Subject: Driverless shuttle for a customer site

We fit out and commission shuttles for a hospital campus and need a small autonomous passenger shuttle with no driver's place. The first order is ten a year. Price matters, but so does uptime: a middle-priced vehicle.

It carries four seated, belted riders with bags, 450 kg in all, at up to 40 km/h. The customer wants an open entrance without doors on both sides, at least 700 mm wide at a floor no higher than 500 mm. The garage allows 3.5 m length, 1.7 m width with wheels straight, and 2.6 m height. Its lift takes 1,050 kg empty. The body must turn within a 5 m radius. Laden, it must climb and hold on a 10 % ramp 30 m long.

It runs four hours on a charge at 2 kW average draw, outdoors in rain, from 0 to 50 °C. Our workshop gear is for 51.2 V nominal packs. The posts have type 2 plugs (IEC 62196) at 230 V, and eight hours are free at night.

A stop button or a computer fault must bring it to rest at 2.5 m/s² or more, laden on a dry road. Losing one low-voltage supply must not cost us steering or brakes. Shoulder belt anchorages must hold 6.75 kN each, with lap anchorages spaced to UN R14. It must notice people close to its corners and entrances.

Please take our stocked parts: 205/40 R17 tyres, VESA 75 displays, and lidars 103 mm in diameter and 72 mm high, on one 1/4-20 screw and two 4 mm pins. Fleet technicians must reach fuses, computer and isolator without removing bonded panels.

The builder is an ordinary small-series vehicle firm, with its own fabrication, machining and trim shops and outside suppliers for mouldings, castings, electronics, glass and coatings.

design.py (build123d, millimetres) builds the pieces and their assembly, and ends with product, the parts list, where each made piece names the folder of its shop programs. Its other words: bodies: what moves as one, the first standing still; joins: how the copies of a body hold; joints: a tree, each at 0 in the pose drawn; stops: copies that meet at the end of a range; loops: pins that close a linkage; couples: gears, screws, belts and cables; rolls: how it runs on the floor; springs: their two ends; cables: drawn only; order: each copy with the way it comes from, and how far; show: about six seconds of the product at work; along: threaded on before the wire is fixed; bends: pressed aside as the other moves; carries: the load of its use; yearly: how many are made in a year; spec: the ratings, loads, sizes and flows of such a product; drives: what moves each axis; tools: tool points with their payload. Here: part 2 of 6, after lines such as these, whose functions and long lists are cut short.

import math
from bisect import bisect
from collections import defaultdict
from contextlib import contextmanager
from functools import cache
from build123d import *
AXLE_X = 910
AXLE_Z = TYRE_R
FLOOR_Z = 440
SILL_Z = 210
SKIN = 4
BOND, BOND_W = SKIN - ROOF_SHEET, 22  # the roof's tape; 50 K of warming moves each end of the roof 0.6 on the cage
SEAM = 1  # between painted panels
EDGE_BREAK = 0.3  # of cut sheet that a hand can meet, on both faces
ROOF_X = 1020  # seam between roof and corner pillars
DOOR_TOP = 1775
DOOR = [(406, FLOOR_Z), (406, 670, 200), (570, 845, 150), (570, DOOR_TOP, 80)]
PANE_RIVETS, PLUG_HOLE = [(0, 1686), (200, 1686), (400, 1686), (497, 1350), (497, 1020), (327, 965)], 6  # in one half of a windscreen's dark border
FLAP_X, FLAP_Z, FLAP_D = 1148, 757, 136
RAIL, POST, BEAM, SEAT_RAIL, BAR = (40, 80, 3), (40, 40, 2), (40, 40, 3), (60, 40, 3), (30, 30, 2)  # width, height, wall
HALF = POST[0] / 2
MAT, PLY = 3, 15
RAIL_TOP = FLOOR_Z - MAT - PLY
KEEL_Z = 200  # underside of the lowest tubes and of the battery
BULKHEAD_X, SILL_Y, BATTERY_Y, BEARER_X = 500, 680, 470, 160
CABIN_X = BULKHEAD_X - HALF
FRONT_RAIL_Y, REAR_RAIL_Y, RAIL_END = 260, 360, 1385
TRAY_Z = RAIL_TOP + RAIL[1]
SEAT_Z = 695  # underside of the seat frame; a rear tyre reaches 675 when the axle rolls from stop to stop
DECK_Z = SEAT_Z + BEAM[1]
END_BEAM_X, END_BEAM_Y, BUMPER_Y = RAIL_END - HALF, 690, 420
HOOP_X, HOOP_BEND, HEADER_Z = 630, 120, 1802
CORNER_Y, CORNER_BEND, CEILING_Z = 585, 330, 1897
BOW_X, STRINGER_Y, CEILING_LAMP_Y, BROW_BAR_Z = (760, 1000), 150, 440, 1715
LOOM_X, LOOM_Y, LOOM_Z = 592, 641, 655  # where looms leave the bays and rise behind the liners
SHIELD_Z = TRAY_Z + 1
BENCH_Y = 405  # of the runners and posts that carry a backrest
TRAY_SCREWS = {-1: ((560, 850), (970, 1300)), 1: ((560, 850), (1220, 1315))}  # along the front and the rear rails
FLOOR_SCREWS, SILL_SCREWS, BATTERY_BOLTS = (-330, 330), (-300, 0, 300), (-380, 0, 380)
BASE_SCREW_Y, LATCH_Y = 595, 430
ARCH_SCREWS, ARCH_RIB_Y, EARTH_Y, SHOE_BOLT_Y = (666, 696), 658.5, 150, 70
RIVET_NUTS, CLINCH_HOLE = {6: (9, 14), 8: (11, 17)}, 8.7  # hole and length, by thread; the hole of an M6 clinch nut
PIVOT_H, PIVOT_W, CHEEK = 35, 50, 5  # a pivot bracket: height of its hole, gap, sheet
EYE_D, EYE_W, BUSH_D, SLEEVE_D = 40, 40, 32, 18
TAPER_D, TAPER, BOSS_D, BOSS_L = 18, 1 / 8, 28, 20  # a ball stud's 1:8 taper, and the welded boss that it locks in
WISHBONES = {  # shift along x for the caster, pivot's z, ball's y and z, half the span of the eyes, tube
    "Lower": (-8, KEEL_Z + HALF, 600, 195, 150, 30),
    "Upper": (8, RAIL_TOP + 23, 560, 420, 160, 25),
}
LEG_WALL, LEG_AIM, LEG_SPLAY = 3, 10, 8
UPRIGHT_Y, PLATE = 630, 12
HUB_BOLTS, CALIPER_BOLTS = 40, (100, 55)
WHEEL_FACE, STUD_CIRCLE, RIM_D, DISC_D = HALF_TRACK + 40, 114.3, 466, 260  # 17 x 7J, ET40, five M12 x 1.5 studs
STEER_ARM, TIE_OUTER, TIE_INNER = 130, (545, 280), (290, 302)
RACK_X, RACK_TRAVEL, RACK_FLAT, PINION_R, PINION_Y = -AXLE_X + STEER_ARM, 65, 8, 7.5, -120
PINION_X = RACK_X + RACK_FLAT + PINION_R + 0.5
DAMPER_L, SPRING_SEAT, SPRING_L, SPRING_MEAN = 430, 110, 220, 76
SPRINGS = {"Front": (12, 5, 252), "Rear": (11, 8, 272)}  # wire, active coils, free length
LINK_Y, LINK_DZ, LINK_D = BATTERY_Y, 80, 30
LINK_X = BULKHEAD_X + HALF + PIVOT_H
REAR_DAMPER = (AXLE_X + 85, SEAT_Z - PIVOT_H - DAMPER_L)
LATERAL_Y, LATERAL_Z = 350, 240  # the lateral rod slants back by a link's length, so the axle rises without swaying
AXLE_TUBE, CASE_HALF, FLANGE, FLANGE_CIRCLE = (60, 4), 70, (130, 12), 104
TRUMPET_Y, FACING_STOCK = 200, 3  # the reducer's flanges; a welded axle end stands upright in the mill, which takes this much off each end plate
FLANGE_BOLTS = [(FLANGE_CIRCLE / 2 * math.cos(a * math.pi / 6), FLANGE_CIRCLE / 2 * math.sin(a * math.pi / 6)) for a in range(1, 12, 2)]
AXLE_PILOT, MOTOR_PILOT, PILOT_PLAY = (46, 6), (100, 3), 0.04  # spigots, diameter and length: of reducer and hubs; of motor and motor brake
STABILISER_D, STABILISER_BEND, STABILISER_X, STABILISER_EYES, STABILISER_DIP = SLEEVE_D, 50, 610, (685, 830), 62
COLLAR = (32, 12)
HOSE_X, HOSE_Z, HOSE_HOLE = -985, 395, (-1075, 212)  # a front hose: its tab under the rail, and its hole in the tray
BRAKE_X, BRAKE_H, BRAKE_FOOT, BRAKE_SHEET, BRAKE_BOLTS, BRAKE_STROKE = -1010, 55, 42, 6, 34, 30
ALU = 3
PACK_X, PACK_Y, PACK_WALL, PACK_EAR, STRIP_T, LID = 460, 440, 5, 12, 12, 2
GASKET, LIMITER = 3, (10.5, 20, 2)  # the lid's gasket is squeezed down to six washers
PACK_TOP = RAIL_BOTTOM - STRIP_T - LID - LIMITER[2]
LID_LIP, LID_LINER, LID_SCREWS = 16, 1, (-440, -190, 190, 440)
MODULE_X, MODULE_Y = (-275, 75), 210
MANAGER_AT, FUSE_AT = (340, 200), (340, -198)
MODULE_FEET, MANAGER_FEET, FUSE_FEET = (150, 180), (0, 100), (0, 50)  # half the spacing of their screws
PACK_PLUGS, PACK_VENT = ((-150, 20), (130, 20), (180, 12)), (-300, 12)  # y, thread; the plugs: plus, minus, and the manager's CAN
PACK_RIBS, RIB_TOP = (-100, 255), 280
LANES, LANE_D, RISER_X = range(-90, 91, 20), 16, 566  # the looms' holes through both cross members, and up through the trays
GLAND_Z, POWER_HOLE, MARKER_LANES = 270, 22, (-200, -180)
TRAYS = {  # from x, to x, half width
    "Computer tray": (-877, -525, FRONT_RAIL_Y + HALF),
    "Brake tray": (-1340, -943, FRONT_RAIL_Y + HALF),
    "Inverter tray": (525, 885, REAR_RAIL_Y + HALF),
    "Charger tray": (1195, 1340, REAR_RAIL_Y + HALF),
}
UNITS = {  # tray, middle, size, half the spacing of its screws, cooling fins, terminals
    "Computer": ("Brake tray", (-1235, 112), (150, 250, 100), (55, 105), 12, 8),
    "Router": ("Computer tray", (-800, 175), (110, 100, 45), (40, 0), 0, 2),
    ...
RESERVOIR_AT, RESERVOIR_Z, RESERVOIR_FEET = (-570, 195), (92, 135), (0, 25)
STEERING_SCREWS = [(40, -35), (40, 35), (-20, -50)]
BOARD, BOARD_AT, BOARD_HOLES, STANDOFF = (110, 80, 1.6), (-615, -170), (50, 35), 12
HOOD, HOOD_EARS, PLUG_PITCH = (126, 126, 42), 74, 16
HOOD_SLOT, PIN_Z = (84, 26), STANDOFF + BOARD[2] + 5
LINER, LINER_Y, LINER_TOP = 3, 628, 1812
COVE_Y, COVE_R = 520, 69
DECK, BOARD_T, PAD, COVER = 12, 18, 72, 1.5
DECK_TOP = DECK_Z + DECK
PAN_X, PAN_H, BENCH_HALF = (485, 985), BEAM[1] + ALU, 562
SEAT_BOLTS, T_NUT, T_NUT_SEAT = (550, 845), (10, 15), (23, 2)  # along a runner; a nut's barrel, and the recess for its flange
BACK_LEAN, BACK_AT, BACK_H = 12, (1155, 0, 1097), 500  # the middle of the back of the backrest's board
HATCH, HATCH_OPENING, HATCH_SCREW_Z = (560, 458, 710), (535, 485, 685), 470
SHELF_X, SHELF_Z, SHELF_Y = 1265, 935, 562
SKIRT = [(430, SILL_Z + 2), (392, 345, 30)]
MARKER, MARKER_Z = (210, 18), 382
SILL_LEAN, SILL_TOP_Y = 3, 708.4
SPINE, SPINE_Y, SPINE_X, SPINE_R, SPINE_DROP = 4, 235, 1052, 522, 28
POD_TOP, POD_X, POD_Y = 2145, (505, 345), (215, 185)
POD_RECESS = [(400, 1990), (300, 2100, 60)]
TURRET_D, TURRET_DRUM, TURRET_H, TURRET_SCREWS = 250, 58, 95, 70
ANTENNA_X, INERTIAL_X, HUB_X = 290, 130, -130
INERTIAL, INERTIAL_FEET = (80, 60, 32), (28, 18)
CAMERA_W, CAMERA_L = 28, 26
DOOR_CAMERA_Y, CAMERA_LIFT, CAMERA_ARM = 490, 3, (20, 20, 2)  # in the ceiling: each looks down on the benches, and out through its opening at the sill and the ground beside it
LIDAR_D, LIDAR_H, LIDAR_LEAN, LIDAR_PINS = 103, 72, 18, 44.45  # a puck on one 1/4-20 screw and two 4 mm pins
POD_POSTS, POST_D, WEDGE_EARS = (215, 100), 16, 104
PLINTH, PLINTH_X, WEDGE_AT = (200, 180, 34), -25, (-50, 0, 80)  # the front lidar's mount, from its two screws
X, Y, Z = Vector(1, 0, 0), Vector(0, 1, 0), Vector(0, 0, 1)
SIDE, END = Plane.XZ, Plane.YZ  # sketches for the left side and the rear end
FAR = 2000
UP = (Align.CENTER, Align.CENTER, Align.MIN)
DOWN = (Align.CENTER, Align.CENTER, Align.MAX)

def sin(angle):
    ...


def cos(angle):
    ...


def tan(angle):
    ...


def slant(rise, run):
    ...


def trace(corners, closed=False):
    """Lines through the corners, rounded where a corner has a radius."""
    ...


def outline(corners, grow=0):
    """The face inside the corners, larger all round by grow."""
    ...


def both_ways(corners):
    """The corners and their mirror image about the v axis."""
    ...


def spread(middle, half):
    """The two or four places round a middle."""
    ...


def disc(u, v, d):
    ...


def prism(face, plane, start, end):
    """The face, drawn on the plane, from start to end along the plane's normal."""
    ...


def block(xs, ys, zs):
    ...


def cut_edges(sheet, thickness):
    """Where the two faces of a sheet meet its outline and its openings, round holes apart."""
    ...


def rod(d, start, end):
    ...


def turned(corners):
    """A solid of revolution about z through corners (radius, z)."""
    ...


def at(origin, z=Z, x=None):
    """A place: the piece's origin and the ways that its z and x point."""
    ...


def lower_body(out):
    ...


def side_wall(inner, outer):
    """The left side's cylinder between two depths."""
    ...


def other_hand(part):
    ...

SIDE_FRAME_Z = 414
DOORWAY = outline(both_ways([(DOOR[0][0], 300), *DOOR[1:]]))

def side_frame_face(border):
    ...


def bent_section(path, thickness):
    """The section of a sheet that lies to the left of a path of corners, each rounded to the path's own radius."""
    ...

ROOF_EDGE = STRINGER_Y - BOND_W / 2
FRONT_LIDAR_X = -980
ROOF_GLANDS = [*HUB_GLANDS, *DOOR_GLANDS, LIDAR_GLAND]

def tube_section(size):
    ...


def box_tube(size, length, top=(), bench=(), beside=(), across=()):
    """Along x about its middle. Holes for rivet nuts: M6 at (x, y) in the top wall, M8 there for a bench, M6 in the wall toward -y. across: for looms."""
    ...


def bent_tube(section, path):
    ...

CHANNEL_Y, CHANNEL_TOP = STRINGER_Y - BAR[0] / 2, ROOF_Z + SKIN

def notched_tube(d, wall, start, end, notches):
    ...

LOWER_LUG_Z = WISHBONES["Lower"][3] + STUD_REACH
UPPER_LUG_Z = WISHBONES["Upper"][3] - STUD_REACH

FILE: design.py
def make_upright():
    """Carries a hub and a caliper, on a knuckle or at an end of the axle. x points to the caliper and y up."""
    low, high, (ear_x, ear_y) = LOWER_LUG_Z - AXLE_Z, UPPER_LUG_Z - AXLE_Z, CALIPER_BOLTS
    ears = [(ear_x + 16, -ear_y - 16, 15), (ear_x + 16, 16 - ear_y, 15), (72, 16 - ear_y, 8), (72, ear_y - 16, 8), (ear_x + 16, ear_y - 16, 15), (ear_x + 16, ear_y + 16, 15)]
    with BuildPart() as plate:
        with BuildSketch():
            add(outline([(-66, low, 20), (45, low, 20), *ears, (45, high, 20), (-66, high, 20)]))
            Circle(AXLE_PILOT[0] / 2, mode=Mode.SUBTRACT)  # H7, faced and bored after welding
            with GridLocations(2 * HUB_BOLTS, 2 * HUB_BOLTS, 2, 2):
                Circle(6.5, mode=Mode.SUBTRACT)
            with Locations((ear_x, ear_y), (ear_x, -ear_y)):
                Circle(5.5, mode=Mode.SUBTRACT)
        extrude(amount=PLATE / 2, both=True)
    return plate.part


def lug(root, ball):
    """A plate whose edge y = 0 is welded to the upright, with the hole for a taper boss."""
    r, rays = BOSS_D / 2 + 10, [Vector(x, 0) - Vector(ball) for x in root]
    tangents = [Vector(ball) + ray.normalized().rotate(Axis.Z, way * math.degrees(math.acos(r / ray.length))) * r for ray, way in zip(rays, (-1, 1))]
    with BuildPart() as plate:
        with BuildSketch():
            add(outline([(root[0], 0), (root[1], 0), *[(p.X, p.Y) for p in tangents[::-1]]]))
            with Locations(ball):
                Circle(r)
                Circle(BOSS_D / 2 + 0.1, mode=Mode.SUBTRACT)
        extrude(amount=PLATE / 2, both=True)
    return plate.part


def make_taper_boss():
    """Welded into a lug, its wide end at z = 0 toward the ball."""
    wide, narrow = TAPER_D / 2, (TAPER_D - TAPER * BOSS_L) / 2
    with BuildPart() as boss:
        add(turned([(wide, 0), (BOSS_D / 2 - 0.6, 0), (BOSS_D / 2, 0.6), (BOSS_D / 2, BOSS_L), (narrow, BOSS_L)]))
    return boss.part


def make_lower_lug():
    return lug((-32, 32), (0, UPRIGHT_Y - WISHBONES["Lower"][2]))


def make_upper_lug():
    return lug((-34, 34), (0, UPRIGHT_Y - WISHBONES["Upper"][2]))


def make_steering_arm():
    return lug((0, 64), (STEER_ARM, UPRIGHT_Y - TIE_OUTER[0]))


def link_notches(length):
    return [(EYE_D, Vector(), Z), (EYE_D, X * length, Z)]


LINK_L = AXLE_X - LINK_X


def make_trailing_link():
    return notched_tube(LINK_D, LEG_WALL, 0, LINK_L, link_notches(LINK_L))


LATERAL_RUN = Vector(AXLE_X - BULKHEAD_X, -2 * LATERAL_Y)  # from the post on the frame to the arm on the axle
LATERAL_L, LATERAL_WAY = LATERAL_RUN.length - 2 * (HALF + PIVOT_H), LATERAL_RUN.normalized()
LATERAL_ARM = Plane((AXLE_X, -LATERAL_Y, AXLE_Z), x_dir=-Z, z_dir=LATERAL_WAY)
ARM_NOTCH = (AXLE_TUBE[0], Vector(), LATERAL_ARM.to_local_coords(LATERAL_ARM.origin + Y))


def make_lateral_rod():
    return notched_tube(LINK_D, LEG_WALL, 0, LATERAL_L, link_notches(LATERAL_L))


def make_axle_tube():
    return notched_tube(*AXLE_TUBE, TRUMPET_Y + FLANGE[1], UPRIGHT_Y, ())


def make_axle_flange():
    with BuildPart() as flange:
        with BuildSketch():
            Circle(FLANGE[0] / 2)
            Circle(AXLE_PILOT[0] / 2, mode=Mode.SUBTRACT)  # H7, faced and bored after welding
            with Locations(FLANGE_BOLTS):
                Circle(5.5, mode=Mode.SUBTRACT)
        extrude(amount=-FLANGE[1])
    return flange.part


def make_link_plate():
    """Slips over the axle tube; x to the rear, y up."""
    damper = (REAR_DAMPER[0] - AXLE_X, REAR_DAMPER[1] - AXLE_Z)
    with BuildPart() as plate:
        with BuildSketch():
            add(outline([(-19, -LINK_DZ - 20, 20), (damper[0] + 44, damper[1] - 22, 20), (44, 22, 40), (17, LINK_DZ + 20, 20), (-17, LINK_DZ + 20, 20), (-46, 0, 60)]))
            Circle(AXLE_TUBE[0] / 2 + 0.05, mode=Mode.SUBTRACT)
            with Locations((0, LINK_DZ), (0, -LINK_DZ), damper):
                Circle(6.15, mode=Mode.SUBTRACT)
        extrude(amount=CHEEK / 2, both=True)
    return plate.part


def make_lateral_arm():
    """Hangs from the axle tube, turned toward the lateral rod."""
    with BuildPart() as arm:
        length = AXLE_Z - LATERAL_Z + 25
        with Locations((length / 2, 0)):
            add(box_tube(BEAM, length))
        with Locations(at(*ARM_NOTCH[1:])):
            Cylinder(ARM_NOTCH[0] / 2, FAR, rotation=(0, 0, 180), mode=Mode.SUBTRACT)
    return arm.part


STABILISER_Y = LINK_Y - (LINK_D + EYE_D) / 2 * cos(STABILISER_DIP)
STABILISER_Z = AXLE_Z - LINK_DZ - (LINK_D + EYE_D) / 2 * sin(STABILISER_DIP)
COLLAR_X = STABILISER_EYES[1] + PIVOT_W / 2


def stabiliser_path():
    end, y = COLLAR_X + COLLAR[1] + 3, STABILISER_Y
    return Pos(0, 0, STABILISER_Z) * trace([(end, -y), (STABILISER_X, -y, STABILISER_BEND), (STABILISER_X, y, STABILISER_BEND), (end, y)])


def make_stabiliser_bar():
    """Each leg slides into two bushed eyes under a lower link; the bar twists when the body rolls."""
    return bent_tube(disc(0, 0, STABILISER_D), stabiliser_path())


def coil_spring(which):
    wire = SPRINGS[which][0]
    with BuildPart() as spring:
        Cylinder((SPRING_MEAN + wire) / 2, SPRING_L, align=UP)
        Cylinder((SPRING_MEAN - wire) / 2, SPRING_L, align=UP, mode=Mode.SUBTRACT)
    return spring.part


def make_front_spring():
    return coil_spring("Front")


def make_rear_spring():
    return coil_spring("Rear")


BRAKE_FACE = BRAKE_SHEET / 2
BRAKE_PATH = [(-BRAKE_FACE, BRAKE_H + 30), (-BRAKE_FACE, 0, 2.5 * BRAKE_SHEET), (BRAKE_FOOT + 15, 0)]


def make_brake_bracket():
    """The electric cylinder and the master cylinder are bolted to each other through its wall, so their thrust stays in the bolts."""
    with BuildPart() as bracket:
        extrude(END * bent_section(BRAKE_PATH, BRAKE_SHEET), 50, both=True)
        fillet(bracket.edges().filter_by(Axis.Y).group_by(Axis.Z)[-1], 10)
        with BuildSketch(SIDE), Locations((0, BRAKE_H)):
            Circle(13)
            with GridLocations(2 * BRAKE_BOLTS, 0, 2, 1):
                Circle(3.3)
        extrude(amount=FAR, both=True, mode=Mode.SUBTRACT)
        with Locations(spread((0, BRAKE_FOOT), (BRAKE_BOLTS, 0))):
            Cylinder(3, 3 * BRAKE_SHEET, mode=Mode.SUBTRACT)
    return bracket.part


# ---------------------------------------------------------------- battery case and trays
PACK_FLANGE = BATTERY_Y + 22
PACK_PATH = both_ways([(-PACK_FLANGE, PACK_TOP - ALU), (-PACK_Y, PACK_TOP - ALU, ALU + 1), (-PACK_Y, KEEL_Z, 2 * ALU + 1)])
PACK_HOLES = [(x, way * BATTERY_Y) for x in BATTERY_BOLTS for way in (1, -1)]
LID_HOLES = [(x, way * BATTERY_Y) for x in LID_SCREWS for way in (1, -1)]
MODULE_SCREWS = [spot for x in MODULE_X for way in (1, -1) for spot in spread((x, way * MODULE_Y), MODULE_FEET)]
PACK_UNIT_SCREWS = spread(MANAGER_AT, MANAGER_FEET) + spread(FUSE_AT, FUSE_FEET)


def make_battery_tray():
    with BuildPart() as tray:
        extrude(END * bent_section(PACK_PATH, ALU), PACK_X - PACK_WALL, both=True)
        with Locations([(x, y, PACK_TOP) for x, y in PACK_HOLES]):
            Hole(5.5)
        with Locations([(x, y, PACK_TOP) for x, y in LID_HOLES]):
            Hole(CLINCH_HOLE / 2)
        for d, spots in ((9, MODULE_SCREWS), (6.6, PACK_UNIT_SCREWS)):
            with Locations([(x, y, KEEL_Z + ALU) for x, y in spots]):
                Hole(d / 2)
    return tray.part


def make_battery_gasket():
    with BuildPart() as gasket:
        with BuildSketch():
            RectangleRounded(2 * PACK_X, 2 * PACK_FLANGE, 5)
            RectangleRounded(2 * (PACK_X - PACK_WALL - 3), 2 * (PACK_Y - 2 * ALU), 5, mode=Mode.SUBTRACT)
            with Locations(PACK_HOLES + LID_HOLES):
                Circle(LIMITER[1] / 2 + 0.25, mode=Mode.SUBTRACT)
        extrude(amount=GASKET)
    return gasket.part


def battery_wall(glands=()):
    """Caps the tray's whole end, its bends and flanges too. The seam is welded tight all along, and dressed flush under the gasket."""
    ear = PACK_TOP - PACK_EAR
    with BuildPart() as wall:
        with BuildSketch():
            add(outline(both_ways([(PACK_FLANGE, PACK_TOP), (PACK_FLANGE, ear, 3), (PACK_Y + ALU, ear, 5), (PACK_Y + ALU, KEEL_Z, 5)])))
            for y, d in glands:
                with Locations((y, GLAND_Z)):
                    Circle(d / 2, mode=Mode.SUBTRACT)
        extrude(amount=PACK_WALL)
        chamfer(cut_edges(wall, PACK_WALL), EDGE_BREAK)
    return wall.part


def make_battery_front_wall():
    return battery_wall()


def make_battery_rib():
    with BuildPart() as rib:
        extrude(outline(both_ways([(PACK_Y - ALU, RIB_TOP), (PACK_Y - ALU, KEEL_Z + ALU, ALU + 1.5)])), PACK_WALL, dir=Z)
    return rib.part


def make_battery_rear_wall():
    return battery_wall([*PACK_PLUGS, PACK_VENT])


LID_Z = PACK_TOP + LIMITER[2]
LID_PATH = both_ways([(-PACK_X - 3, LID_Z - LID_LIP), (-PACK_X - 3, LID_Z, 3)])


def make_battery_lid():
    """Screwed to the tray, so that the pack is sealed before it is lifted in; a lip stiffens each end."""
    with BuildPart() as lid:
        extrude(SIDE * bent_section(LID_PATH, LID), PACK_FLANGE, both=True)
        chamfer(cut_edges(lid, LID), EDGE_BREAK)
        for d, spots in ((11, PACK_HOLES), (6.6, LID_HOLES)):
            with Locations([(x, y, LID_Z + LID) for x, y in spots]):
                Hole(d / 2)
    return lid.part


def make_lid_liner():
    """Insulates the lid from the terminals."""
    with BuildPart() as liner:
        with BuildSketch():
            RectangleRounded(2 * (PACK_X - 12), 2 * (PACK_Y - 10), 10)
        extrude(amount=-LID_LINER)
    return liner.part


def tray_fixings(name):
    start, end, half = TRAYS[name]
    way = 1 if start > 0 else -1
    return [(way * x, side * (half - HALF)) for pair in TRAY_SCREWS[way] for x in pair if start < way * x < end for side in (1, -1)]


def tray_screws(name):
    """Where screws come up through a tray into what stands on it."""
    spots = [spot for tray, middle, _, half, *_ in UNITS.values() if tray == name for spot in spread(middle, half)]
    spots += [(PINION_X + x, PINION_Y + y) for x, y in STEERING_SCREWS] * (name == "Computer tray")
    spots += spread(RESERVOIR_AT, RESERVOIR_FEET) * (name == "Computer tray")
    return spots + spread((BRAKE_X, BRAKE_FOOT), (BRAKE_BOLTS, 0)) * (name == "Brake tray")


def tray_path(name):
    start, end, _ = TRAYS[name]
    return [(start, 24), (start, 0, 2 * ALU + 1), (end, 0, 2 * ALU + 1), (end, 24)]


TRAY_LEADS = {  # by tray and size of hole
    ("Computer tray", LANE_D): [(-RISER_X, y) for y in LANES[:2]],
    ("Brake tray", LANE_D): [(HOSE_HOLE[0], way * HOSE_HOLE[1]) for way in (1, -1)],
    ("Inverter tray", LANE_D): [(RISER_X, LANES[k]) for k in (0, 1, 3, 4, 5, 6, 8)],
    ("Inverter tray", POWER_HOLE): [(RISER_X, y) for y, _ in PACK_PLUGS],
}


def tray(name, *more):
    leads = [(d, spots) for (on, d), spots in TRAY_LEADS.items() if on == name]
    with BuildPart() as plate:
        extrude(SIDE * bent_section(tray_path(name), ALU), TRAYS[name][2], both=True)
        for d, spots in ((6.6, tray_fixings(name) + tray_screws(name)), *leads, *more):
            with Locations(spots):
                Cylinder(d / 2, 3 * ALU, mode=Mode.SUBTRACT)
    return plate.part


def make_computer_tray():
    return tray("Computer tray", (34, [(PINION_X, PINION_Y)]), (4.2, spread(BOARD_AT, BOARD_HOLES)), (CLINCH_HOLE, spread(BOARD_AT, (HOOD_EARS, 0))))


def make_brake_tray():
    return tray("Brake tray")


def make_inverter_tray():
    return tray("Inverter tray")


def make_charger_tray():
    return tray("Charger tray")


SHIELD_SCREW_Z = (TRAY_Z + SEAT_Z) / 2


def shield(start, end):
    """Closes a bay from its wheel; x runs toward the vehicle's end and y up."""
    with BuildPart() as sheet:
        with BuildSketch():
            add(outline([(start + 0.5, SHIELD_Z), (end - 0.5, SHIELD_Z), (end - 0.5, SEAT_Z), (start + 0.5, SEAT_Z)]))
            with Locations((LOOM_X, SEAT_Z), (FLAP_X, SEAT_Z)):
                RectangleRounded(40, 2 * (SEAT_Z - LOOM_Z + 10), 9, mode=Mode.SUBTRACT)
            if end == RAIL_END:
                with Locations((END_BEAM_X, SHIELD_SCREW_Z)):
                    Circle(4, mode=Mode.SUBTRACT)
        extrude(amount=LINER / 2, both=True)
    return sheet.part


def make_front_shield():
    return shield(CABIN_X, AXLE_X)


def make_front_service_panel():
    """Comes off with one screw, for work on the computer and the auxiliary battery."""
    return shield(AXLE_X, RAIL_END)


def make_rear_shield():
    return shield(CABIN_X, REAR_DAMPER[0])


def make_rear_service_panel():
    return shield(REAR_DAMPER[0], RAIL_END)


def make_panel_cleat():
    """Bonded to a shield; the inner edge of the service panel slides in behind it."""
    with BuildPart() as cleat:
        with BuildSketch():
            RectangleRounded(50, 140, 5)
        extrude(amount=LINER)
    return cleat.part


def make_body_controller():
    with BuildPart() as board:
        with BuildSketch():
            RectangleRounded(*BOARD[:2], 3)
            with Locations(spread((0, 0), BOARD_HOLES)):
                Circle(1.6, mode=Mode.SUBTRACT)
            with GridLocations(PLUG_PITCH, BOARD[1] - 9.36, 5, 2):  # pegs of the Micro-Fit plugs
                Circle(1.5, mode=Mode.SUBTRACT)
        extrude(amount=BOARD[2])
    return board.part


def make_controller_hood():
    """Encloses the body controller and its plugs; the leads leave through a seal in each of two opposite walls."""
    length, width, height = HOOD
    with BuildPart() as hood:
        with BuildSketch():
            RectangleRounded(length, width, 6)
        extrude(amount=height)
        fillet(hood.edges().group_by(Axis.Z)[-1], 4)
        with BuildSketch():
            SlotCenterToCenter(2 * HOOD_EARS, 20)
            with GridLocations(2 * HOOD_EARS, 0, 2, 1):
                Circle(3.3, mode=Mode.SUBTRACT)
        extrude(amount=4)
        with BuildSketch():
            RectangleRounded(length - 5, width - 5, 3.5)
        extrude(amount=height - 2.5, mode=Mode.SUBTRACT)
        Box(HOOD_SLOT[0], FAR, HOOD_SLOT[1], align=UP, mode=Mode.SUBTRACT)
    return hood.part


def make_lead_seal():
    """Split, so that leads go in with their plugs on."""
    with BuildPart() as seal:
        Box(HOOD_SLOT[0], 8, HOOD_SLOT[1], align=UP)
        with Locations([at(((k - 2) * PLUG_PITCH, 0, PIN_Z - ALU), Y) for k in range(5)]):
            Cylinder(3.5, 8, mode=Mode.SUBTRACT)
    return seal.part


# ---------------------------------------------------------------- sills, floor and liners
SILL_PATH = [(-SILL_TOP_Y + (FLOOR_Z - SILL_Z) * tan(SILL_LEAN), SILL_Z), (-SILL_TOP_Y, FLOOR_Z, 2 * ALU + 1), (-LINER_Y, FLOOR_Z)][::-1]
SILL_FACE = Plane((0, -SILL_TOP_Y, FLOOR_Z), x_dir=X, z_dir=(0, -cos(SILL_LEAN), -sin(SILL_LEAN)))
TREAD_X = DOOR[0][0] - 1


def make_sill():
    with BuildPart() as sill:
        extrude(END * bent_section(SILL_PATH, ALU), BULKHEAD_X + 5, both=True)
        for way in (1, -1):
            add(block((way * TREAD_X, way * FAR), (-FAR, 0), (SIDE_FRAME_Z - 1, FAR)), mode=Mode.SUBTRACT)
        chamfer(cut_edges(sill, ALU), EDGE_BREAK)
        with Locations([(x, -SILL_Y, FLOOR_Z) for x in SILL_SCREWS]):
            Hole(3.3, ALU)
        with Locations(SILL_FACE * Pos(0, MARKER_Z - FLOOR_Z)):
            Hole(4, ALU)
    return sill.part


def make_skirt():
    with BuildPart() as skirt:
        extrude(outline(both_ways([(x, z - FLOOR_Z, *r) for x, z, *r in SKIRT])), SKIN, dir=Z)
    return skirt.part


FLOOR_HOLES = [(x, way * BATTERY_Y) for x in FLOOR_SCREWS for way in (1, -1)]
TREAD_HOLES = [(x, way * SILL_Y) for x in SILL_SCREWS for way in (1, -1)]
FLOOR_X, FLOOR_HEAD = CABIN_X - ALU - 0.5, 13.5


def make_floor():
    with BuildPart() as floor:
        with BuildSketch():
            RectangleRounded(2 * FLOOR_X, 2 * (SILL_Y + HALF), 3)
        extrude(amount=PLY)
        with Locations([(x, y, PLY) for x, y in FLOOR_HOLES]):
            CounterSinkHole(3.3, FLOOR_HEAD / 2, counter_sink_angle=90)
        with Locations([(x, y, PLY) for x, y in TREAD_HOLES]):
            Hole(3.3)
    return floor.part


def make_floor_mat():
    with BuildPart() as mat:
        with BuildSketch():
            RectangleRounded(2 * FLOOR_X, 2 * LINER_Y - 2, 3)
        extrude(amount=MAT)
    return mat.part


DECK_X = (CABIN_X - ALU, END_BEAM_X - HALF)
BENCH_BOLTS = (BULKHEAD_X, AXLE_X, REAR_DAMPER[0])  # one of the last two meets the damper beam


def make_deck():
    """Closes the cabin from the wheels, over the seat frame"""
    with BuildPart() as deck:
        with BuildSketch():
            with Locations((sum(DECK_X) / 2, 0)):
                RectangleRounded(DECK_X[1] - DECK_X[0], 2 * LINER_Y - 4, 3)
            with Locations([(x, way * BENCH_Y) for x in BENCH_BOLTS + SEAT_BOLTS for way in (1, -1)]):
                Circle(4.5, mode=Mode.SUBTRACT)
        extrude(amount=DECK)
    return deck.part


JAMB_PATH = [(DOOR[0][0], FLOOR_Z - MAT), *DOOR[1:], (0, DOOR_TOP)][::-1]


@cache
def make_jamb_a():
    """Half the reveal of an opening, from the liner out to the side frame."""
    with BuildPart() as jamb:
        add(prism(bent_section(JAMB_PATH, LINER), SIDE, LINER_Y + LINER, 800))
        add(side_wall(-SKIN, 200), mode=Mode.SUBTRACT)
    return jamb.part


def make_jamb_b():
    return other_hand(make_jamb_a())


STOP_AT, TOUCH_AT, TOUCH_X = (HOOP_X + 2, 1150), (-HOOP_X - 2, 1330), -700  # where the leads come through; the middle of the touch panel
FOOT_PLUG, LINER_PLUGS = (418, 500), spread((0, 760), (510, 0))


def side_liner(*leads):
    with BuildPart() as liner:
        with BuildSketch():
            add(side_frame_face(both_ways([(END_BEAM_X - HALF, DECK_Z + 0.5), (END_BEAM_X - HALF, LINER_TOP, 300)])))
            with Locations(leads):
                Circle(6, mode=Mode.SUBTRACT)
            with Locations(LINER_PLUGS):
                Circle(PLUG_HOLE / 2, mode=Mode.SUBTRACT)
        extrude(amount=LINER / 2, both=True)
    return liner.part


def make_left_liner():
    return side_liner(STOP_AT, TOUCH_AT)


def make_right_liner():
    return side_liner(STOP_AT)


def make_foot_liner():
    with BuildPart() as liner:
        extrude((outline([(0, FLOOR_Z - MAT), (FLOOR_X, FLOOR_Z - MAT), (FLOOR_X, DECK_Z), (0, DECK_Z)]) - DOORWAY).face(), LINER / 2, both=True)
        with Locations(FOOT_PLUG):
            Hole(PLUG_HOLE / 2)
    return liner.part


COVE_PATH = [(-COVE_Y, CEILING_Z), (-LINER_Y - LINER, CEILING_Z, COVE_R), (-LINER_Y - LINER, LINER_TOP)]


def make_cove():
    with BuildPart() as cove:
        extrude(END * bent_section(COVE_PATH, LINER), ROOF_X, both=True)
    return cove.part


CEILING_BLOCK, CEILING_BLOCK_Y = (40, 22, CAMERA_L + CAMERA_LIFT), 461  # between a door camera and the ceiling lamp's lead


def make_ceiling_block():
    """Bonded under a camera arm; the headliner is bonded to it, and can't belly in front of the lens."""
    with BuildPart() as spacer:
        Box(*CEILING_BLOCK, align=UP)
    return spacer.part


def make_headliner():
    with BuildPart() as liner:
        Box(2 * ROOF_X, 2 * COVE_Y, LINER, align=DOWN)
        with Locations(spread((0, 0), (0, CEILING_LAMP_Y))):
            Hole(5)
        with Locations(spread((0, 0), (0, DOOR_CAMERA_Y))):
            Hole(CAMERA_D / 2 + 3)
    return liner.part


ARCH_LINER_R, ARCH_LINER_Y, ARCH_LINER_DIP = 375, 520, 15
ARCH_LINER_Z = SEAT_Z - LINER - ARCH_LINER_R

def arch_arc(radius):
    return Edge.make_three_point_arc(*[Vector(AXLE_X + radius * cos(a), ARCH_LINER_Z + radius * sin(a)) for a in (180 + ARCH_LINER_DIP, 90, -ARCH_LINER_DIP)])


@cache
def make_arch_liner_a():
    band = Face.extrude(SIDE.offset(ARCH_LINER_Y) * arch_arc(ARCH_LINER_R), Y * -300)
    with BuildPart() as liner:
        thicken((band & lower_body(-2 * SKIN)).face(), LINER, normal_override=Z)
        with Locations([(AXLE_X, -y, SEAT_Z) for y in ARCH_SCREWS]):
            Cylinder(3.5, 4 * LINER, mode=Mode.SUBTRACT)
    return liner.part


def make_arch_liner_b():
    return other_hand(make_arch_liner_a())


def make_arch_rib():
    """Welded under a seat rail; one half of an arch liner is bonded along it. About the liner's centre"""
    r = ARCH_LINER_R + LINER
    ray = lambda angle: (2 * r * cos(angle), 2 * r * sin(angle))
    with BuildPart() as rib:
        with BuildSketch():
            Circle(r + 30)
            Circle(r, mode=Mode.SUBTRACT)
            add(outline([(0, 0), ray(2 - ARCH_LINER_DIP), ray(35), ray(76)]), mode=Mode.INTERSECT)
            Rectangle(2 * (AXLE_X - BULKHEAD_X - HALF), 2 * r, mode=Mode.INTERSECT)
        extrude(amount=ALU / 2, both=True)
    return rib.part


LATCH_HOLES, HATCH_HOLES = spread((0, SEAT_Z - 10), (LATCH_Y, 0)), spread((0, HATCH_SCREW_Z), (300, 0))


def make_seat_base():
    """The wall under a bench, in y and z."""
    half, low, high = HATCH_OPENING
    with BuildPart() as base:
        with BuildSketch():
            add(outline(both_ways([(LINER_Y - 1, RAIL_TOP), (LINER_Y - 1, DECK_Z)])))
            add(outline(both_ways([(half, low, 45), (half, high - 12, 45)])), mode=Mode.SUBTRACT)
            with Locations(spread((0, SEAT_Z + HALF), (BASE_SCREW_Y, 0))):
                Circle(3.3, mode=Mode.SUBTRACT)
            with Locations(LATCH_HOLES + HATCH_HOLES):
                Circle(CLINCH_HOLE / 2, mode=Mode.SUBTRACT)
        extrude(amount=ALU)
    return base.part


def make_hatch():
    half, low, high = HATCH
    with BuildPart() as hatch:
        with BuildSketch():
            add(outline(both_ways([(half, low, 65), (half, high, 65)])))
            with Locations(LATCH_HOLES + HATCH_HOLES):
                Circle(3.3, mode=Mode.SUBTRACT)
        extrude(amount=LID)
    return hatch.part


SHELF_PATH = [(SHELF_X + 40, DECK_TOP), (SHELF_X, DECK_TOP, 2 * LINER + 2), (SHELF_X, SHELF_Z, 30), (1500, SHELF_Z)][::-1]


def make_parcel_shelf():
    """Behind a backrest, out to the foot of the windscreen."""
    with BuildPart() as shelf:
        extrude(SIDE * bent_section(SHELF_PATH, LINER), SHELF_Y, both=True)
        extrude(outline([(0, -SHELF_Y), (1445, -SHELF_Y), (1530, 0, 3500), (1445, SHELF_Y), (0, SHELF_Y)]), FAR, dir=Z, mode=Mode.INTERSECT)
        for way in (1, -1):  # for the runners and gussets
            add(block((0, FAR), (way * BENCH_Y - HALF - 2, way * BENCH_Y + HALF + 2), (0, RUNNER_TOP + 85)), mode=Mode.SUBTRACT)
    return shelf.part


# ---------------------------------------------------------------- benches
# Each side frame bears a belt anchorage test of 6.75 kN at the strap's guide: 3.0 kN m at the post's lower screw holes, which yield at 3.3, and 15 kN in the runner's bolt.
BACK_WAY = Vector(sin(BACK_LEAN), 0, cos(BACK_LEAN))
BACK_FRONT = Vector(-cos(BACK_LEAN), 0, sin(BACK_LEAN))
BACK_PLANE, BACK_SCREWS = Plane(BACK_AT, x_dir=BACK_WAY, z_dir=BACK_FRONT), (-130, 170)
SEAT_PLANE = Plane((PAN_X[0] + 255, 0, DECK_TOP + PAN_H))
SEAT_DEPTH, ARM_SCREWS, ARM_BACK_SCREWS, ARM_PILOT = 510, (-130, 160), (-150, -60), (3.3, 33)
BELT_Y, BUCKLE_Y, BELT_T = 465, 60, 1.5  # UN R14: lap anchors 350 or more apart, and each 120 or more from the seat's middle
GUIDE_X, GUIDE_BARS, GUIDE_D, GUIDE_GAP = 320, (-33, -56), 14, 56  # a shoulder strap's guide, up the backrest and behind it: it turns 450 above the hip point
ANCHOR_PAD, ANCHOR_T = (40, 30, DECK), 5  # a tapped pad; the end plate of a belt
TOP_RAIL, LOW_RAIL = BACK_H / 2 - HALF, ANCHOR_PAD[2] + HALF - BACK_H / 2  # up the backrest, from its middle
RUNNER_X, RUNNER_TOP = (PAN_X[0] + 1, RAIL_END), DECK_TOP + BEAM[1]
BACK_POST, GUSSET_H, GUSSET_X = (60, 40, 5), 150, 1335
POST_FOOT = (RUNNER_TOP - BACK_AT[2] + BACK_POST[0] / 2 * sin(BACK_LEAN)) / cos(BACK_LEAN)
RUNNER_HOLES = [  # a screw's head passes through the top wall and clamps the lower one; the seat's bolts pass through both; the last bolt clamps both, over a crush tube
    (d, at((x, 0, way * BEAM[1] / 2), Z * way))
    for spots, sizes in ((BENCH_BOLTS, (14, 9)), (SEAT_BOLTS, (9, 9)), ([END_BEAM_X], (13, 13))) for x in spots for d, way in zip(sizes, (1, -1))
]
SEAT_HOLES = [(x - SEAT_PLANE.origin.X, way * BENCH_Y) for x in SEAT_BOLTS for way in (1, -1)]
BACK_POST_HOLES = [(d, at((x, way * BACK_POST[0] / 2, 0), Y * way)) for x in BACK_SCREWS for d, way in ((11, -1), (5.5, 1))]


def bench_member(size, start, end, holes, mitre=0):
    with BuildPart() as tube:
        extrude(END.offset(start - size[0]) * tube_section(size), end - start + size[0])
        split(bisect_by=Plane((start, 0, 0), z_dir=(cos(mitre), sin(mitre), 0)))
        for d, seat in holes:
            with Locations(seat):
                Cylinder(d / 2, 2 * size[2], align=DOWN, mode=Mode.SUBTRACT)
    return tube.part


def make_bench_runner():
    """Bolted through the deck to the seat frame, and steel to steel to the end beam"""
    return bench_member(BEAM, *RUNNER_X, RUNNER_HOLES)


def make_bench_post():
    """Stands on a runner and carries the backrest."""
    return bench_member(BACK_POST, POST_FOOT, BACK_H / 2, BACK_POST_HOLES, BACK_LEAN)


def make_bench_gusset():
    """Behind a post, under the parcel shelf"""
    heel = BACK_PLANE.from_local_coords((POST_FOOT, 0, -BACK_POST[0] / 2)).X + BACK_POST[0] / 2 / cos(BACK_LEAN)
    head, top = heel + GUSSET_H * tan(BACK_LEAN), RUNNER_TOP + GUSSET_H
    with BuildPart() as gusset:
        extrude(outline([(heel, RUNNER_TOP), (GUSSET_X, RUNNER_TOP), (GUSSET_X, RUNNER_TOP + 12), (head + 12, top), (head, top)]), CHEEK / 2, both=True)
    return gusset.part


CRUSH_TUBE = (20, 3)


def make_crush_tube():
    return notched_tube(*CRUSH_TUBE, 0, BEAM[1] - 2 * BEAM[2], ())


def make_belt_rail():
    """Welded between the posts."""
    return box_tube(BEAM, 2 * BENCH_Y - BACK_POST[1])


def make_anchor_stub():
    """Carries a belt rail on outside its post: the lower one bears retractor and lap anchor, the upper one the guide."""
    return box_tube(BEAM, 2 * (BELT_Y - BENCH_Y) - BACK_POST[1])


def make_guide_cheek():
    """Straddles the top and the back of an upper stub."""
    top, heel, head = BACK_H / 2, 2 - BACK_POST[0], GUIDE_X + GUIDE_D
    with BuildPart() as cheek:
        with BuildSketch():
            add(outline([(top, -2), (head, GUIDE_BARS[0] + GUIDE_D, 12), (head, GUIDE_BARS[1] - GUIDE_D - 2, 12), (top, heel), (top - 34, heel, 8), (top - 34, -BEAM[0]), (top, -BEAM[0])]))
            with Locations([(GUIDE_X, y) for y in GUIDE_BARS]):
                Circle(GUIDE_D / 2 + 0.1, mode=Mode.SUBTRACT)
        extrude(amount=CHEEK / 2, both=True)
    return cheek.part


def make_guide_bar():
    """Along x. The strap runs between two, and turns over the front one"""
    with BuildPart() as bar:
        with BuildSketch(END):
            Circle(GUIDE_D / 2)
        extrude(amount=GUIDE_GAP / 2 + CHEEK, both=True)
    return bar.part


def make_anchor_pad():
    """Tapped M12, and welded on for a belt's anchor or a runner's bolt"""
    with BuildPart() as plate:
        Box(*ANCHOR_PAD, align=UP)
        Hole(6)
    return plate.part


SHELL_FROM, SHELL_Y = -135, BENCH_HALF - LINER - 0.5
BACK_SHELL_PATH = both_ways([(SHELL_Y, 0), (SHELL_Y, -BACK_POST[0], 35)])


def make_back_shell():
    """The plain back of a backrest, over its frame and belts."""
    with BuildPart() as shell:
        add(prism(bent_section(BACK_SHELL_PATH, LINER), END, SHELL_FROM, BACK_H / 2))
    return shell.part


PAN_BEND = 2 * ALU + 1
PAN_PATH = [(PAN_X[1], DECK_TOP + 1), (PAN_X[1], DECK_TOP + PAN_H, PAN_BEND), (PAN_X[0] - PAN_BEND, DECK_TOP + PAN_H, PAN_BEND), (PAN_X[0] - PAN_BEND, DECK_TOP + 1)]


def make_seat_pan():
    """Lies on both runners. Four bolts come up through deck, runner and pan into the seat board's nuts: 1.1 kN of shear each at 20 g."""
    with BuildPart() as pan:
        extrude(SIDE * bent_section(PAN_PATH, ALU), BENCH_HALF, both=True)
        for way in (1, -1):
            add(block((PAN_X[1] - 20, FAR), (way * BENCH_Y - HALF - 2, way * BENCH_Y + HALF + 2), (0, FAR)), mode=Mode.SUBTRACT)
        chamfer(cut_edges(pan, ALU), EDGE_BREAK)
        with Locations(SEAT_PLANE), Locations(SEAT_HOLES):
            Hole(4.5)
    return pan.part


def bench_board(depth, edge_screws, face_screws=()):
    with BuildPart() as board:
        Box(depth, 2 * BENCH_HALF, BOARD_T, align=UP)
        for x in edge_screws:
            for way in (1, -1):
                with Locations(at((x, way * BENCH_HALF, BOARD_T / 2), Y * way)):
                    Hole(ARM_PILOT[0] / 2, ARM_PILOT[1])
        for spot in face_screws:
            with Locations(spot):
                Cylinder(1.8, 3 * BOARD_T, mode=Mode.SUBTRACT)
    return board.part


def make_seat_board():
    with BuildPart() as board:
        add(bench_board(SEAT_DEPTH, ARM_SCREWS))
        with Locations([(x, y, BOARD_T) for x, y in SEAT_HOLES]):
            CounterBoreHole(T_NUT[0] / 2, T_NUT_SEAT[0] / 2, T_NUT_SEAT[1])
    return board.part


def make_back_board():
    return bench_board(BACK_H, ARM_BACK_SCREWS, [(x, way * BENCH_Y) for x in BACK_SCREWS for way in (1, -1)])


PAD_CORNER, PAD_EDGE, PAD_INSET = 45, 12, 3


def pad(depth, out=0):
    with BuildPart() as cushion:
        with BuildSketch():
            RectangleRounded(depth - 2 * (PAD_INSET - out), 2 * (BENCH_HALF - PAD_INSET + out), PAD_CORNER + out)
        extrude(amount=PAD + out)
        fillet(cushion.edges().group_by(Axis.Z)[-1], PAD_EDGE + out)
    return cushion.part


def pad_cover(depth):
    with BuildPart() as cover:
        add(pad(depth, COVER))
        add(pad(depth), mode=Mode.SUBTRACT)
    return cover.part


def make_seat_foam():
    return pad(SEAT_DEPTH)


def make_back_foam():
    return pad(BACK_H)


def make_seat_cover():
    return pad_cover(SEAT_DEPTH)


def make_back_cover():
    return pad_cover(BACK_H)


ARM_HOLES = [(p.X, p.Z) for plane, spots in ((SEAT_PLANE, ARM_SCREWS), (BACK_PLANE, ARM_BACK_SCREWS)) for p in [plane.from_local_coords((x, 0, BOARD_T / 2)) for x in spots]]
ARM = [(555, DECK_TOP, 10), (1160, DECK_TOP, 10), (1200, 1090, 30), (1138, 1180, 20), (555, 1058, 75)]


def make_armrest():
    with BuildPart() as arm:
        extrude(outline(ARM), BOARD_T / 2, both=True)
        with Locations(ARM_HOLES):
            Cylinder(2.25, FAR, mode=Mode.SUBTRACT)
    return arm.part


ARM_PAD, ARM_PAD_T = [(575, 887, 10), (1005, 887, 10), (1055, 1140, 15), (575, 1042, 58)], 12


def make_arm_pad():
    """On the inner face of an armrest."""
    with BuildPart() as cushion:
        extrude(outline(ARM_PAD), ARM_PAD_T / 2, both=True)
    return cushion.part


# ---------------------------------------------------------------- roof pod and sensor mounts
SPINE_SEAT = CHANNEL_TOP + BOND
SPINE_Z = SPINE_SEAT + SPINE
SPINE_KNEE = SPINE_X + SPINE_R * tan(SPINE_DROP / 2)
TONGUE_X, TONGUE_L, TONGUE_R = SPINE_X - 5, 290, 5  # a tongue's taper begins just before the bend; its length; its corners
SPINE_LEG = SPINE_R * tan(SPINE_DROP / 2) + 12
SPINE_PATH = both_ways([(-SPINE_KNEE - SPINE_LEG * cos(SPINE_DROP), SPINE_SEAT - SPINE_LEG * sin(SPINE_DROP)), (-SPINE_KNEE, SPINE_SEAT, SPINE_R)])


POST_HOLES, WEDGE_HOLES = spread((0, 0), POD_POSTS), spread((FRONT_LIDAR_X, 0), (0, WEDGE_EARS))
POST_L, POST_THREAD = POD_TOP - SKIN - ALU - CHANNEL_TOP, 14
INERTIAL_HOLES = spread((INERTIAL_X, 0), INERTIAL_FEET)


def make_pod_post():
    """Along x. The pod is screwed onto four, and lifts off for service"""
    with BuildPart() as post:
        add(rod(POST_D, (0, 0, 0), (POST_L, 0, 0)))
        with Locations(at((0, 0, 0), -X), at((POST_L, 0, 0), X)):
            Hole(3, POST_THREAD)
            Hole(2.5, POST_THREAD + 2)
    return post.part


def make_pod_plate():
    """Lies on the posts, under the pod's top, and carries the camera housing with its lidar"""
    with BuildPart() as plate:
        with BuildSketch():
            RectangleRounded(2 * POD_POSTS[0] + 30, 2 * POD_POSTS[1] + 30, 15)
            Circle(POD_HOLE / 2, mode=Mode.SUBTRACT)
            for d, spots in ((6.6, POST_HOLES), (5, spread((0, 0), (TURRET_SCREWS, TURRET_SCREWS)))):
                with Locations(spots):
                    Circle(d / 2, mode=Mode.SUBTRACT)
        extrude(amount=-ALU)
    return plate.part


def make_roof_spine():
    """The raised band along the roof, with a tongue over each brow pane."""
    with BuildPart() as spine:
        extrude(SIDE * bent_section(SPINE_PATH, SPINE), SPINE_Y, both=True)
        for way in (1, -1):
            chord = Pos(way * TONGUE_X, 0, SPINE_Z) * Rot(0, way * SPINE_DROP / 2, 0)
            for side in (1, -1):
                scrap = outline([(0, side * SPINE_Y), (way * TONGUE_L, side * 175), (way * TONGUE_L, side * 300), (0, side * 300)])
                extrude(chord * scrap, 50, both=True, mode=Mode.SUBTRACT)
        fillet(spine.edges().filter_by(lambda edge: edge.length < 1.2 * SPINE).sort_by(Axis.Z)[:4], TONGUE_R)
        for d, spots in ((12, ROOF_GLANDS), (POST_D + 3, POST_HOLES), (8, WEDGE_HOLES)):
            with Locations([(x, y, SPINE_Z) for x, y in spots]):
                Hole(d / 2, SPINE)
        with BuildSketch(Plane.XY.offset(SPINE_Z)), Locations((INERTIAL_X, 0)):
            RectangleRounded(INERTIAL[0] + 4, INERTIAL[1] + 4, 7)
        extrude(amount=-SPINE, mode=Mode.SUBTRACT)
        chamfer(cut_edges(spine, SPINE), EDGE_BREAK)
    return spine.part


def make_spine_tape():
    """Round the rim of the spine, and along both edges of the channels"""
    length, width = 2 * SPINE_X - 8, 2 * SPINE_Y - 4
    with BuildPart() as tape:
        with BuildSketch(Plane.XY.offset(CHANNEL_TOP)):
            Rectangle(length, width)
            Rectangle(length - 2 * BOND_W, width - 2 * BOND_W, mode=Mode.SUBTRACT)
            with GridLocations(0, 2 * ROOF_EDGE - BOND_W - 2, 1, 2):
                Rectangle(length, BOND_W)
        extrude(amount=BOND)
    return tape.part


POD_LEAN = slant(POD_Y[0] - POD_Y[1], POD_TOP - SPINE_Z)
POD_SIDE = Plane((0, -POD_Y[0] + SKIN / cos(POD_LEAN), SPINE_Z), x_dir=X, z_dir=(0, -cos(POD_LEAN), sin(POD_LEAN)))  # inside of the left wall


@cache
def pod_body(out):
    """out: 0 for the outside, -SKIN for the inside. It runs on below the spine."""
    below = 60
    foot = lambda sizes: sizes[0] + (sizes[0] - sizes[1]) * below / (POD_TOP - SPINE_Z)
    with BuildPart() as pod:
        extrude(SIDE * outline(both_ways([(foot(POD_X), SPINE_Z - below), (POD_X[1], POD_TOP, 130)]), out), FAR, both=True)
        extrude(END * outline(both_ways([(foot(POD_Y), SPINE_Z - below), (POD_Y[1] - 10 * tan(POD_LEAN), POD_TOP + 10)]), out), FAR, both=True, mode=Mode.INTERSECT)
        fillet([e for e in pod.edges() if abs(e.center().Y) > 100 and e.center().Z > SPINE_Z], 28 + out)
    return pod.part


POD_OPENING, POD_HOLE = outline(both_ways([(*POD_RECESS[0], 8), POD_RECESS[1]])), 60


def make_roof_pod():
    with BuildPart() as pod:
        add(pod_body(0))
        add(pod_body(-SKIN), mode=Mode.SUBTRACT)
        split(bisect_by=Plane.XY.offset(SPINE_Z + SEAM))
        extrude(SIDE * POD_OPENING, FAR, both=True, mode=Mode.SUBTRACT)
        with Locations((0, 0, POD_TOP)):
            Hole(POD_HOLE / 2, SKIN)
            with Locations(spread((0, 0), (TURRET_SCREWS, TURRET_SCREWS))):
                Hole(2.5, SKIN)
            with Locations(POST_HOLES):
                Hole(3.5, SKIN)
    return pod.part


def make_pod_inset():
    """The floor of the recess in each side of the pod."""
    with BuildPart() as inset:
        extrude(outline(both_ways([(x, (z - SPINE_Z) / cos(POD_LEAN), *r) for x, z, *r in [(*POD_RECESS[0], 3), POD_RECESS[1]]]), 7), SKIN, dir=-Z)
    return inset.part


CAMERA_Z, CAMERA_D = 30, 16
CAMERA_AT = TURRET_D / 2 - 10  # the flat seats inside the drum


def make_camera_housing():
    r, wall, top = TURRET_D / 2, 3, LIDAR_D / 2 + 4
    with BuildPart() as housing:
        add(turned([(3.3, TURRET_H), (top, TURRET_H, 3), (r + 4, TURRET_DRUM + 6, 3), (r + 4, TURRET_DRUM), (r, TURRET_DRUM), (r, 0), (r - wall, 0),
                    (r - wall, TURRET_DRUM + 4), (top - 2, TURRET_H - 5), (3.3, TURRET_H - 5)]))
        with Locations(spread((0, 0), (TURRET_SCREWS, TURRET_SCREWS))):
            Cylinder(6, TURRET_DRUM + 14, align=UP)
            Cylinder(1.75, 18, align=UP, mode=Mode.SUBTRACT)
        for k in range(4):
            with Locations(Rot(0, 0, 90 * k) * at((CAMERA_AT, 0, CAMERA_Z), X)):
                Box(34, 34, 8, align=UP)
                Cylinder(CAMERA_D / 2 + 0.05, 40, mode=Mode.SUBTRACT)
        with Locations((30, 0, TURRET_H)):
            Hole(7, 10)
        with Locations([(0, way * LIDAR_PINS, TURRET_H) for way in (1, -1)]):
            Cylinder(1.9, 4, align=UP)
    return housing.part


WEDGE_TOP = Plane(WEDGE_AT, x_dir=(cos(LIDAR_LEAN), 0, sin(LIDAR_LEAN)), z_dir=(-sin(LIDAR_LEAN), 0, cos(LIDAR_LEAN)))


def make_lidar_wedge():
    """A plinth and a wedge, which lean the front lidar toward the road and lift its lowest beam clear of the roof."""
    length, width, height = PLINTH
    with BuildPart() as wedge:
        with BuildSketch():
            SlotCenterToCenter(2 * WEDGE_EARS, 22, 90)
            with GridLocations(0, 2 * WEDGE_EARS, 1, 2):
                Circle(3.5, mode=Mode.SUBTRACT)
        extrude(amount=4)
        for inset, mode in ((0, Mode.ADD), (5, Mode.SUBTRACT)):
            ring = lambda x, a, b: RectangleRounded(a - 2 * inset, b - 2 * inset, 30 - inset, mode=Mode.PRIVATE).face().moved(Location((x, 0)))
            with BuildSketch(mode=Mode.PRIVATE):
                rings = ring(PLINTH_X, length, width), ring(PLINTH_X + 5, length - 24, width - 14), ring(PLINTH_X - 10, 130, 140), ring(0, 118, 124)
            loft([Pos(0, 0, -5) * rings[0], Pos(0, 0, height - inset) * rings[1]], mode=mode)
            loft([Pos(0, 0, height - 2 * inset) * rings[2], WEDGE_TOP.offset(-inset) * rings[3]], mode=mode)
        add(prism(outline(SPINE_PATH[:1] + [(*SPINE_PATH[1][:2], SPINE_R), (0, SPINE_SEAT), (0, SPINE_PATH[0][1])], SPINE), SIDE, -FAR, FAR).moved(Location((-FRONT_LIDAR_X, 0, -SPINE_Z))), mode=Mode.SUBTRACT)
        with Locations(WEDGE_TOP):
            Hole(3.3, 8)
            with Locations((30, 0)):
                Hole(7, 8)
            with GridLocations(0, 2 * LIDAR_PINS, 1, 2):
                Cylinder(1.9, 4, align=UP)
    return wedge.part


# ---------------------------------------------------------------- standard fasteners
HEXAGON = {6: (10, 4, 5.2, 7), 8: (13, 5.3, 6.8, 9.2), 10: (16, 6.4, 8.4, 11.4), 12: (18, 7.5, 10.8, 14.4)}  # across flats, head, nut, nut with its insert


def hexagon(flats, start, end):
    return prism(outline([(flats / 2 / cos(30) * cos(a), flats / 2 / cos(30) * sin(a)) for a in range(0, 360, 60)]), Plane.XY, start, end)


def make_screw(standard, d, length):
    """The origin is under the head; the shank points to -z."""
    with BuildPart() as screw:
        tip = 0.8 * d if standard == "TAPPING" else 0.1 * d
        add(turned([(0, 0), (d / 2, 0), (d / 2, tip - length), (0.1 * d if standard == "TAPPING" else 0.4 * d, -length), (0, -length)]))
        if standard == "ISO4017":
            add(hexagon(HEXAGON[d][0], 0, HEXAGON[d][1]))
        elif standard == "ISO4762":
            Cylinder(0.8125 * d, d, align=UP)
            add(hexagon(0.75 * d, 0.45 * d, d), mode=Mode.SUBTRACT)
        elif standard == "ISO4026":
            add(hexagon(d / 2, -d / 2, 0), mode=Mode.SUBTRACT)
        elif standard == "ISO10642":
            Cone(d / 2, 1.12 * d, 0.62 * d, align=DOWN)
            add(hexagon(2 * d / 3, -d / 3, 0), mode=Mode.SUBTRACT)
        elif standard == "ISO7380":
            add(turned([(0, 0), (0.875 * d, 0), (0.875 * d, 0.1 * d), (0.42 * d, 0.55 * d), (0, 0.55 * d)]))
            add(hexagon(2 * d / 3, 0.2 * d, d), mode=Mode.SUBTRACT)
        else:
            add(turned([(0, 0), (0.94 * d, 0), (0.94 * d, 0.42 * d), (0.58 * d, 0.8 * d), (0, 0.8 * d)]))
            for turn in (0, 90):
                with Locations(Pos(0, 0, 0.4 * d) * Rot(0, 0, turn)):
                    Box(0.9 * d, 0.2 * d, d, align=UP, mode=Mode.SUBTRACT)
    return screw.part


def make_lock_nut(d):
    flats, _, height, overall = HEXAGON[d]
    with BuildPart() as nut:
        add(hexagon(flats, 0, height))
        Cylinder(0.46 * flats, overall, align=UP)
        Hole(d / 2)
    return nut.part


def make_stud_nut():
    with BuildPart() as nut:
        add(hexagon(21, 2.5, 14))
        Cylinder(BOSS_D / 2, 2.5, align=UP)
        Hole(7)
    return nut.part


def make_washer(bore, outer, thickness):
    with BuildPart() as washer:
        Cylinder(outer / 2, thickness, align=UP)
        Hole(bore / 2)
    return washer.part


def make_cable_bush(hole, grip):
    """Its four legs snap behind the far wall."""
    r, tip = hole / 2 - 0.05, -grip - 4
    with BuildPart() as bush:
        add(turned([(r - 1, 1.5), (r + 1.5, 1.5), (r + 1.5, 0), (r, 0), (r, -grip - 0.3), (r + 0.4, -grip - 0.3), (r - 0.3, tip), (r - 1, tip)]))
        with Locations(Pos(0, 0, tip), Pos(0, 0, tip) * Rot(0, 0, 90)):
            Box(2 * hole, 2, min(-tip, 14), align=UP, mode=Mode.SUBTRACT)
    return bush.part


def make_push_rivet(grip):
    """Its split shank snaps behind the last sheet."""
    r, tip = PLUG_HOLE / 2 - 0.05, -grip - 5
    with BuildPart() as rivet:
        add(turned([(0, 2), (5, 2, 8), (8, 0.6), (8, 0), (r, 0), (r, -grip - 0.3), (r + 0.45, -grip - 0.3), (r - 0.6, tip), (0, tip)]))
        with Locations((0, 0, tip)):
            Cylinder(r - 1, -tip, align=UP, mode=Mode.SUBTRACT)
            Box(2 * PLUG_HOLE, 1.5, -tip, align=UP, mode=Mode.SUBTRACT)
    return rivet.part


def make_rivet_nut(thread):
    """Knurled. Its flush rim, and the bulb that is drawn up behind the wall, are left out"""
    hole, length = RIVET_NUTS[thread]
    with BuildPart() as nut:
        Cylinder(hole / 2 + 0.02, length, align=DOWN)
        Hole(thread / 2)
    return nut.part


def make_clinch_nut():
    with BuildPart() as nut:
        Cylinder(5.5, 4, align=UP)
        Cylinder(CLINCH_HOLE / 2, 0.9, align=DOWN)
        Hole(3)
    return nut.part


def make_tee_nut():
    """Its four prongs, which bite into the wood, are left out"""
    with BuildPart() as nut:
        Cylinder(T_NUT_SEAT[0] / 2 - 0.5, T_NUT_SEAT[1] - 0.5, align=UP)
        Cylinder(T_NUT[0] / 2 + 0.02, T_NUT[1], align=DOWN)
        Hole(4)
    return nut.part


def make_shaft_collar():
    with BuildPart() as collar:
        Cylinder(COLLAR[0] / 2, COLLAR[1], align=UP)
        Hole(STABILISER_D / 2 + 0.01)
        add(rod(6, (0, 0, COLLAR[1] / 2), (COLLAR[0], 0, COLLAR[1] / 2)), mode=Mode.SUBTRACT)
    return collar.part


LUG_BARREL = (0, 17, 22)


def make_earth_lug():
    with BuildPart() as lug:
        add(prism(outline(both_ways([(6.5, -6.5, 6), (6.5, LUG_BARREL[1] + 6.5, 6)])), Plane.XY, 0, 2))
        add(rod(12, (*LUG_BARREL[:2], 2), LUG_BARREL))
        Hole(3.25)
    return lug.part


def make_pack_vent():
    with BuildPart() as vent:
        add(hexagon(17, 0, 7))
        Cylinder(6, 8, align=DOWN)
        Hole(2.5, 4)
    return vent.part


def make_standoff():
    with BuildPart() as standoff:
        Cylinder(2.1, STANDOFF, align=UP)
        Hole(1.5)
    return standoff.part


def make_gland(d):
    with BuildPart() as gland:
        add(hexagon(1.25 * d, 0, 4))
        add(turned([(0, -8), (d / 2, -8), (d / 2, 6), (0.68 * d, 6), (0.68 * d, 22, 5), (0, 22)]))
        Hole(0.36 * d)
    return gland.part


PLUG_L = 52


def make_pack_plug(d):
    """A keyed, touch-safe panel socket with its plug locked in."""
    with BuildPart() as plug:
        add(hexagon(1.4 * d, 0, 5))
        add(turned([(0, -8), (d / 2, -8), (d / 2, 5), (0.6 * d, 5), (0.6 * d, 14), (0.75 * d, 14), (0.75 * d, 34), (0.55 * d, 38), (0.5 * d, PLUG_L), (0, PLUG_L)]))
    return plug.part


# ---------------------------------------------------------------- wheels, hubs and brakes; z points outward from the wheel's mounting face
RIM_IN, RIM_OUT, BEAD_R, BEAD_GRIP = -141, 61, 216, 1
STUDS = [(STUD_CIRCLE / 2 * cos(a), STUD_CIRCLE / 2 * sin(a)) for a in range(0, 360, 72)]
NUT_SEAT, PILOT_D, SPLINE = 12, 67, 24
HUB_BACK = UPRIGHT_Y + PLATE - WHEEL_FACE
HUB_END = HUB_BACK + 3.5


def make_wheel():
    lip = RIM_D / 2
    with BuildPart() as wheel:
        add(turned([(lip, RIM_IN), (lip, RIM_IN + 8), (BEAD_R, RIM_IN + 12), (BEAD_R, -100), (207, -90), (205, -10), (198, 0), (198, 20), (BEAD_R, 32), (BEAD_R, RIM_OUT - 12),
                    (lip, RIM_OUT - 8), (lip, RIM_OUT), (lip - 8, RIM_OUT), (211, 50), (209, 35), (193, 23), (193, -2), (200, -12), (202, -92), (211, -102), (211, RIM_IN + 8), (lip - 7, RIM_IN)]))
        add(turned([(PILOT_D / 2, 0), (76, 0), (78, 22), (44, 34), (PILOT_D / 2, 34), (PILOT_D / 2, 26), (PILOT_D / 2 + 1, 26), (PILOT_D / 2 + 1, 21), (PILOT_D / 2, 21)]))
        for k in range(5):
            for way in (1, -1):  # five pairs of spokes, each pair forking from between two nuts
                root, tip = (Vector(r * cos(36 + 72 * k + way * a), r * sin(36 + 72 * k + way * a)) for r, a in ((46, 8), (213, 18)))
                run = (tip - root).length
                side = outline([(0, 8), (40, 12), (run - 22, 28), (run, 38), (run, 53), (run - 40, 52, 150), (0, 33)])
                extrude(Plane(root, x_dir=tip - root, z_dir=(tip - root).cross(Z)) * side, 6, both=True)
        with Locations([(x, y, NUT_SEAT) for x, y in STUDS]):
            Cylinder(15, 50, align=UP, mode=Mode.SUBTRACT)
            Cylinder(6.5, 50, mode=Mode.SUBTRACT)
    return wheel.part
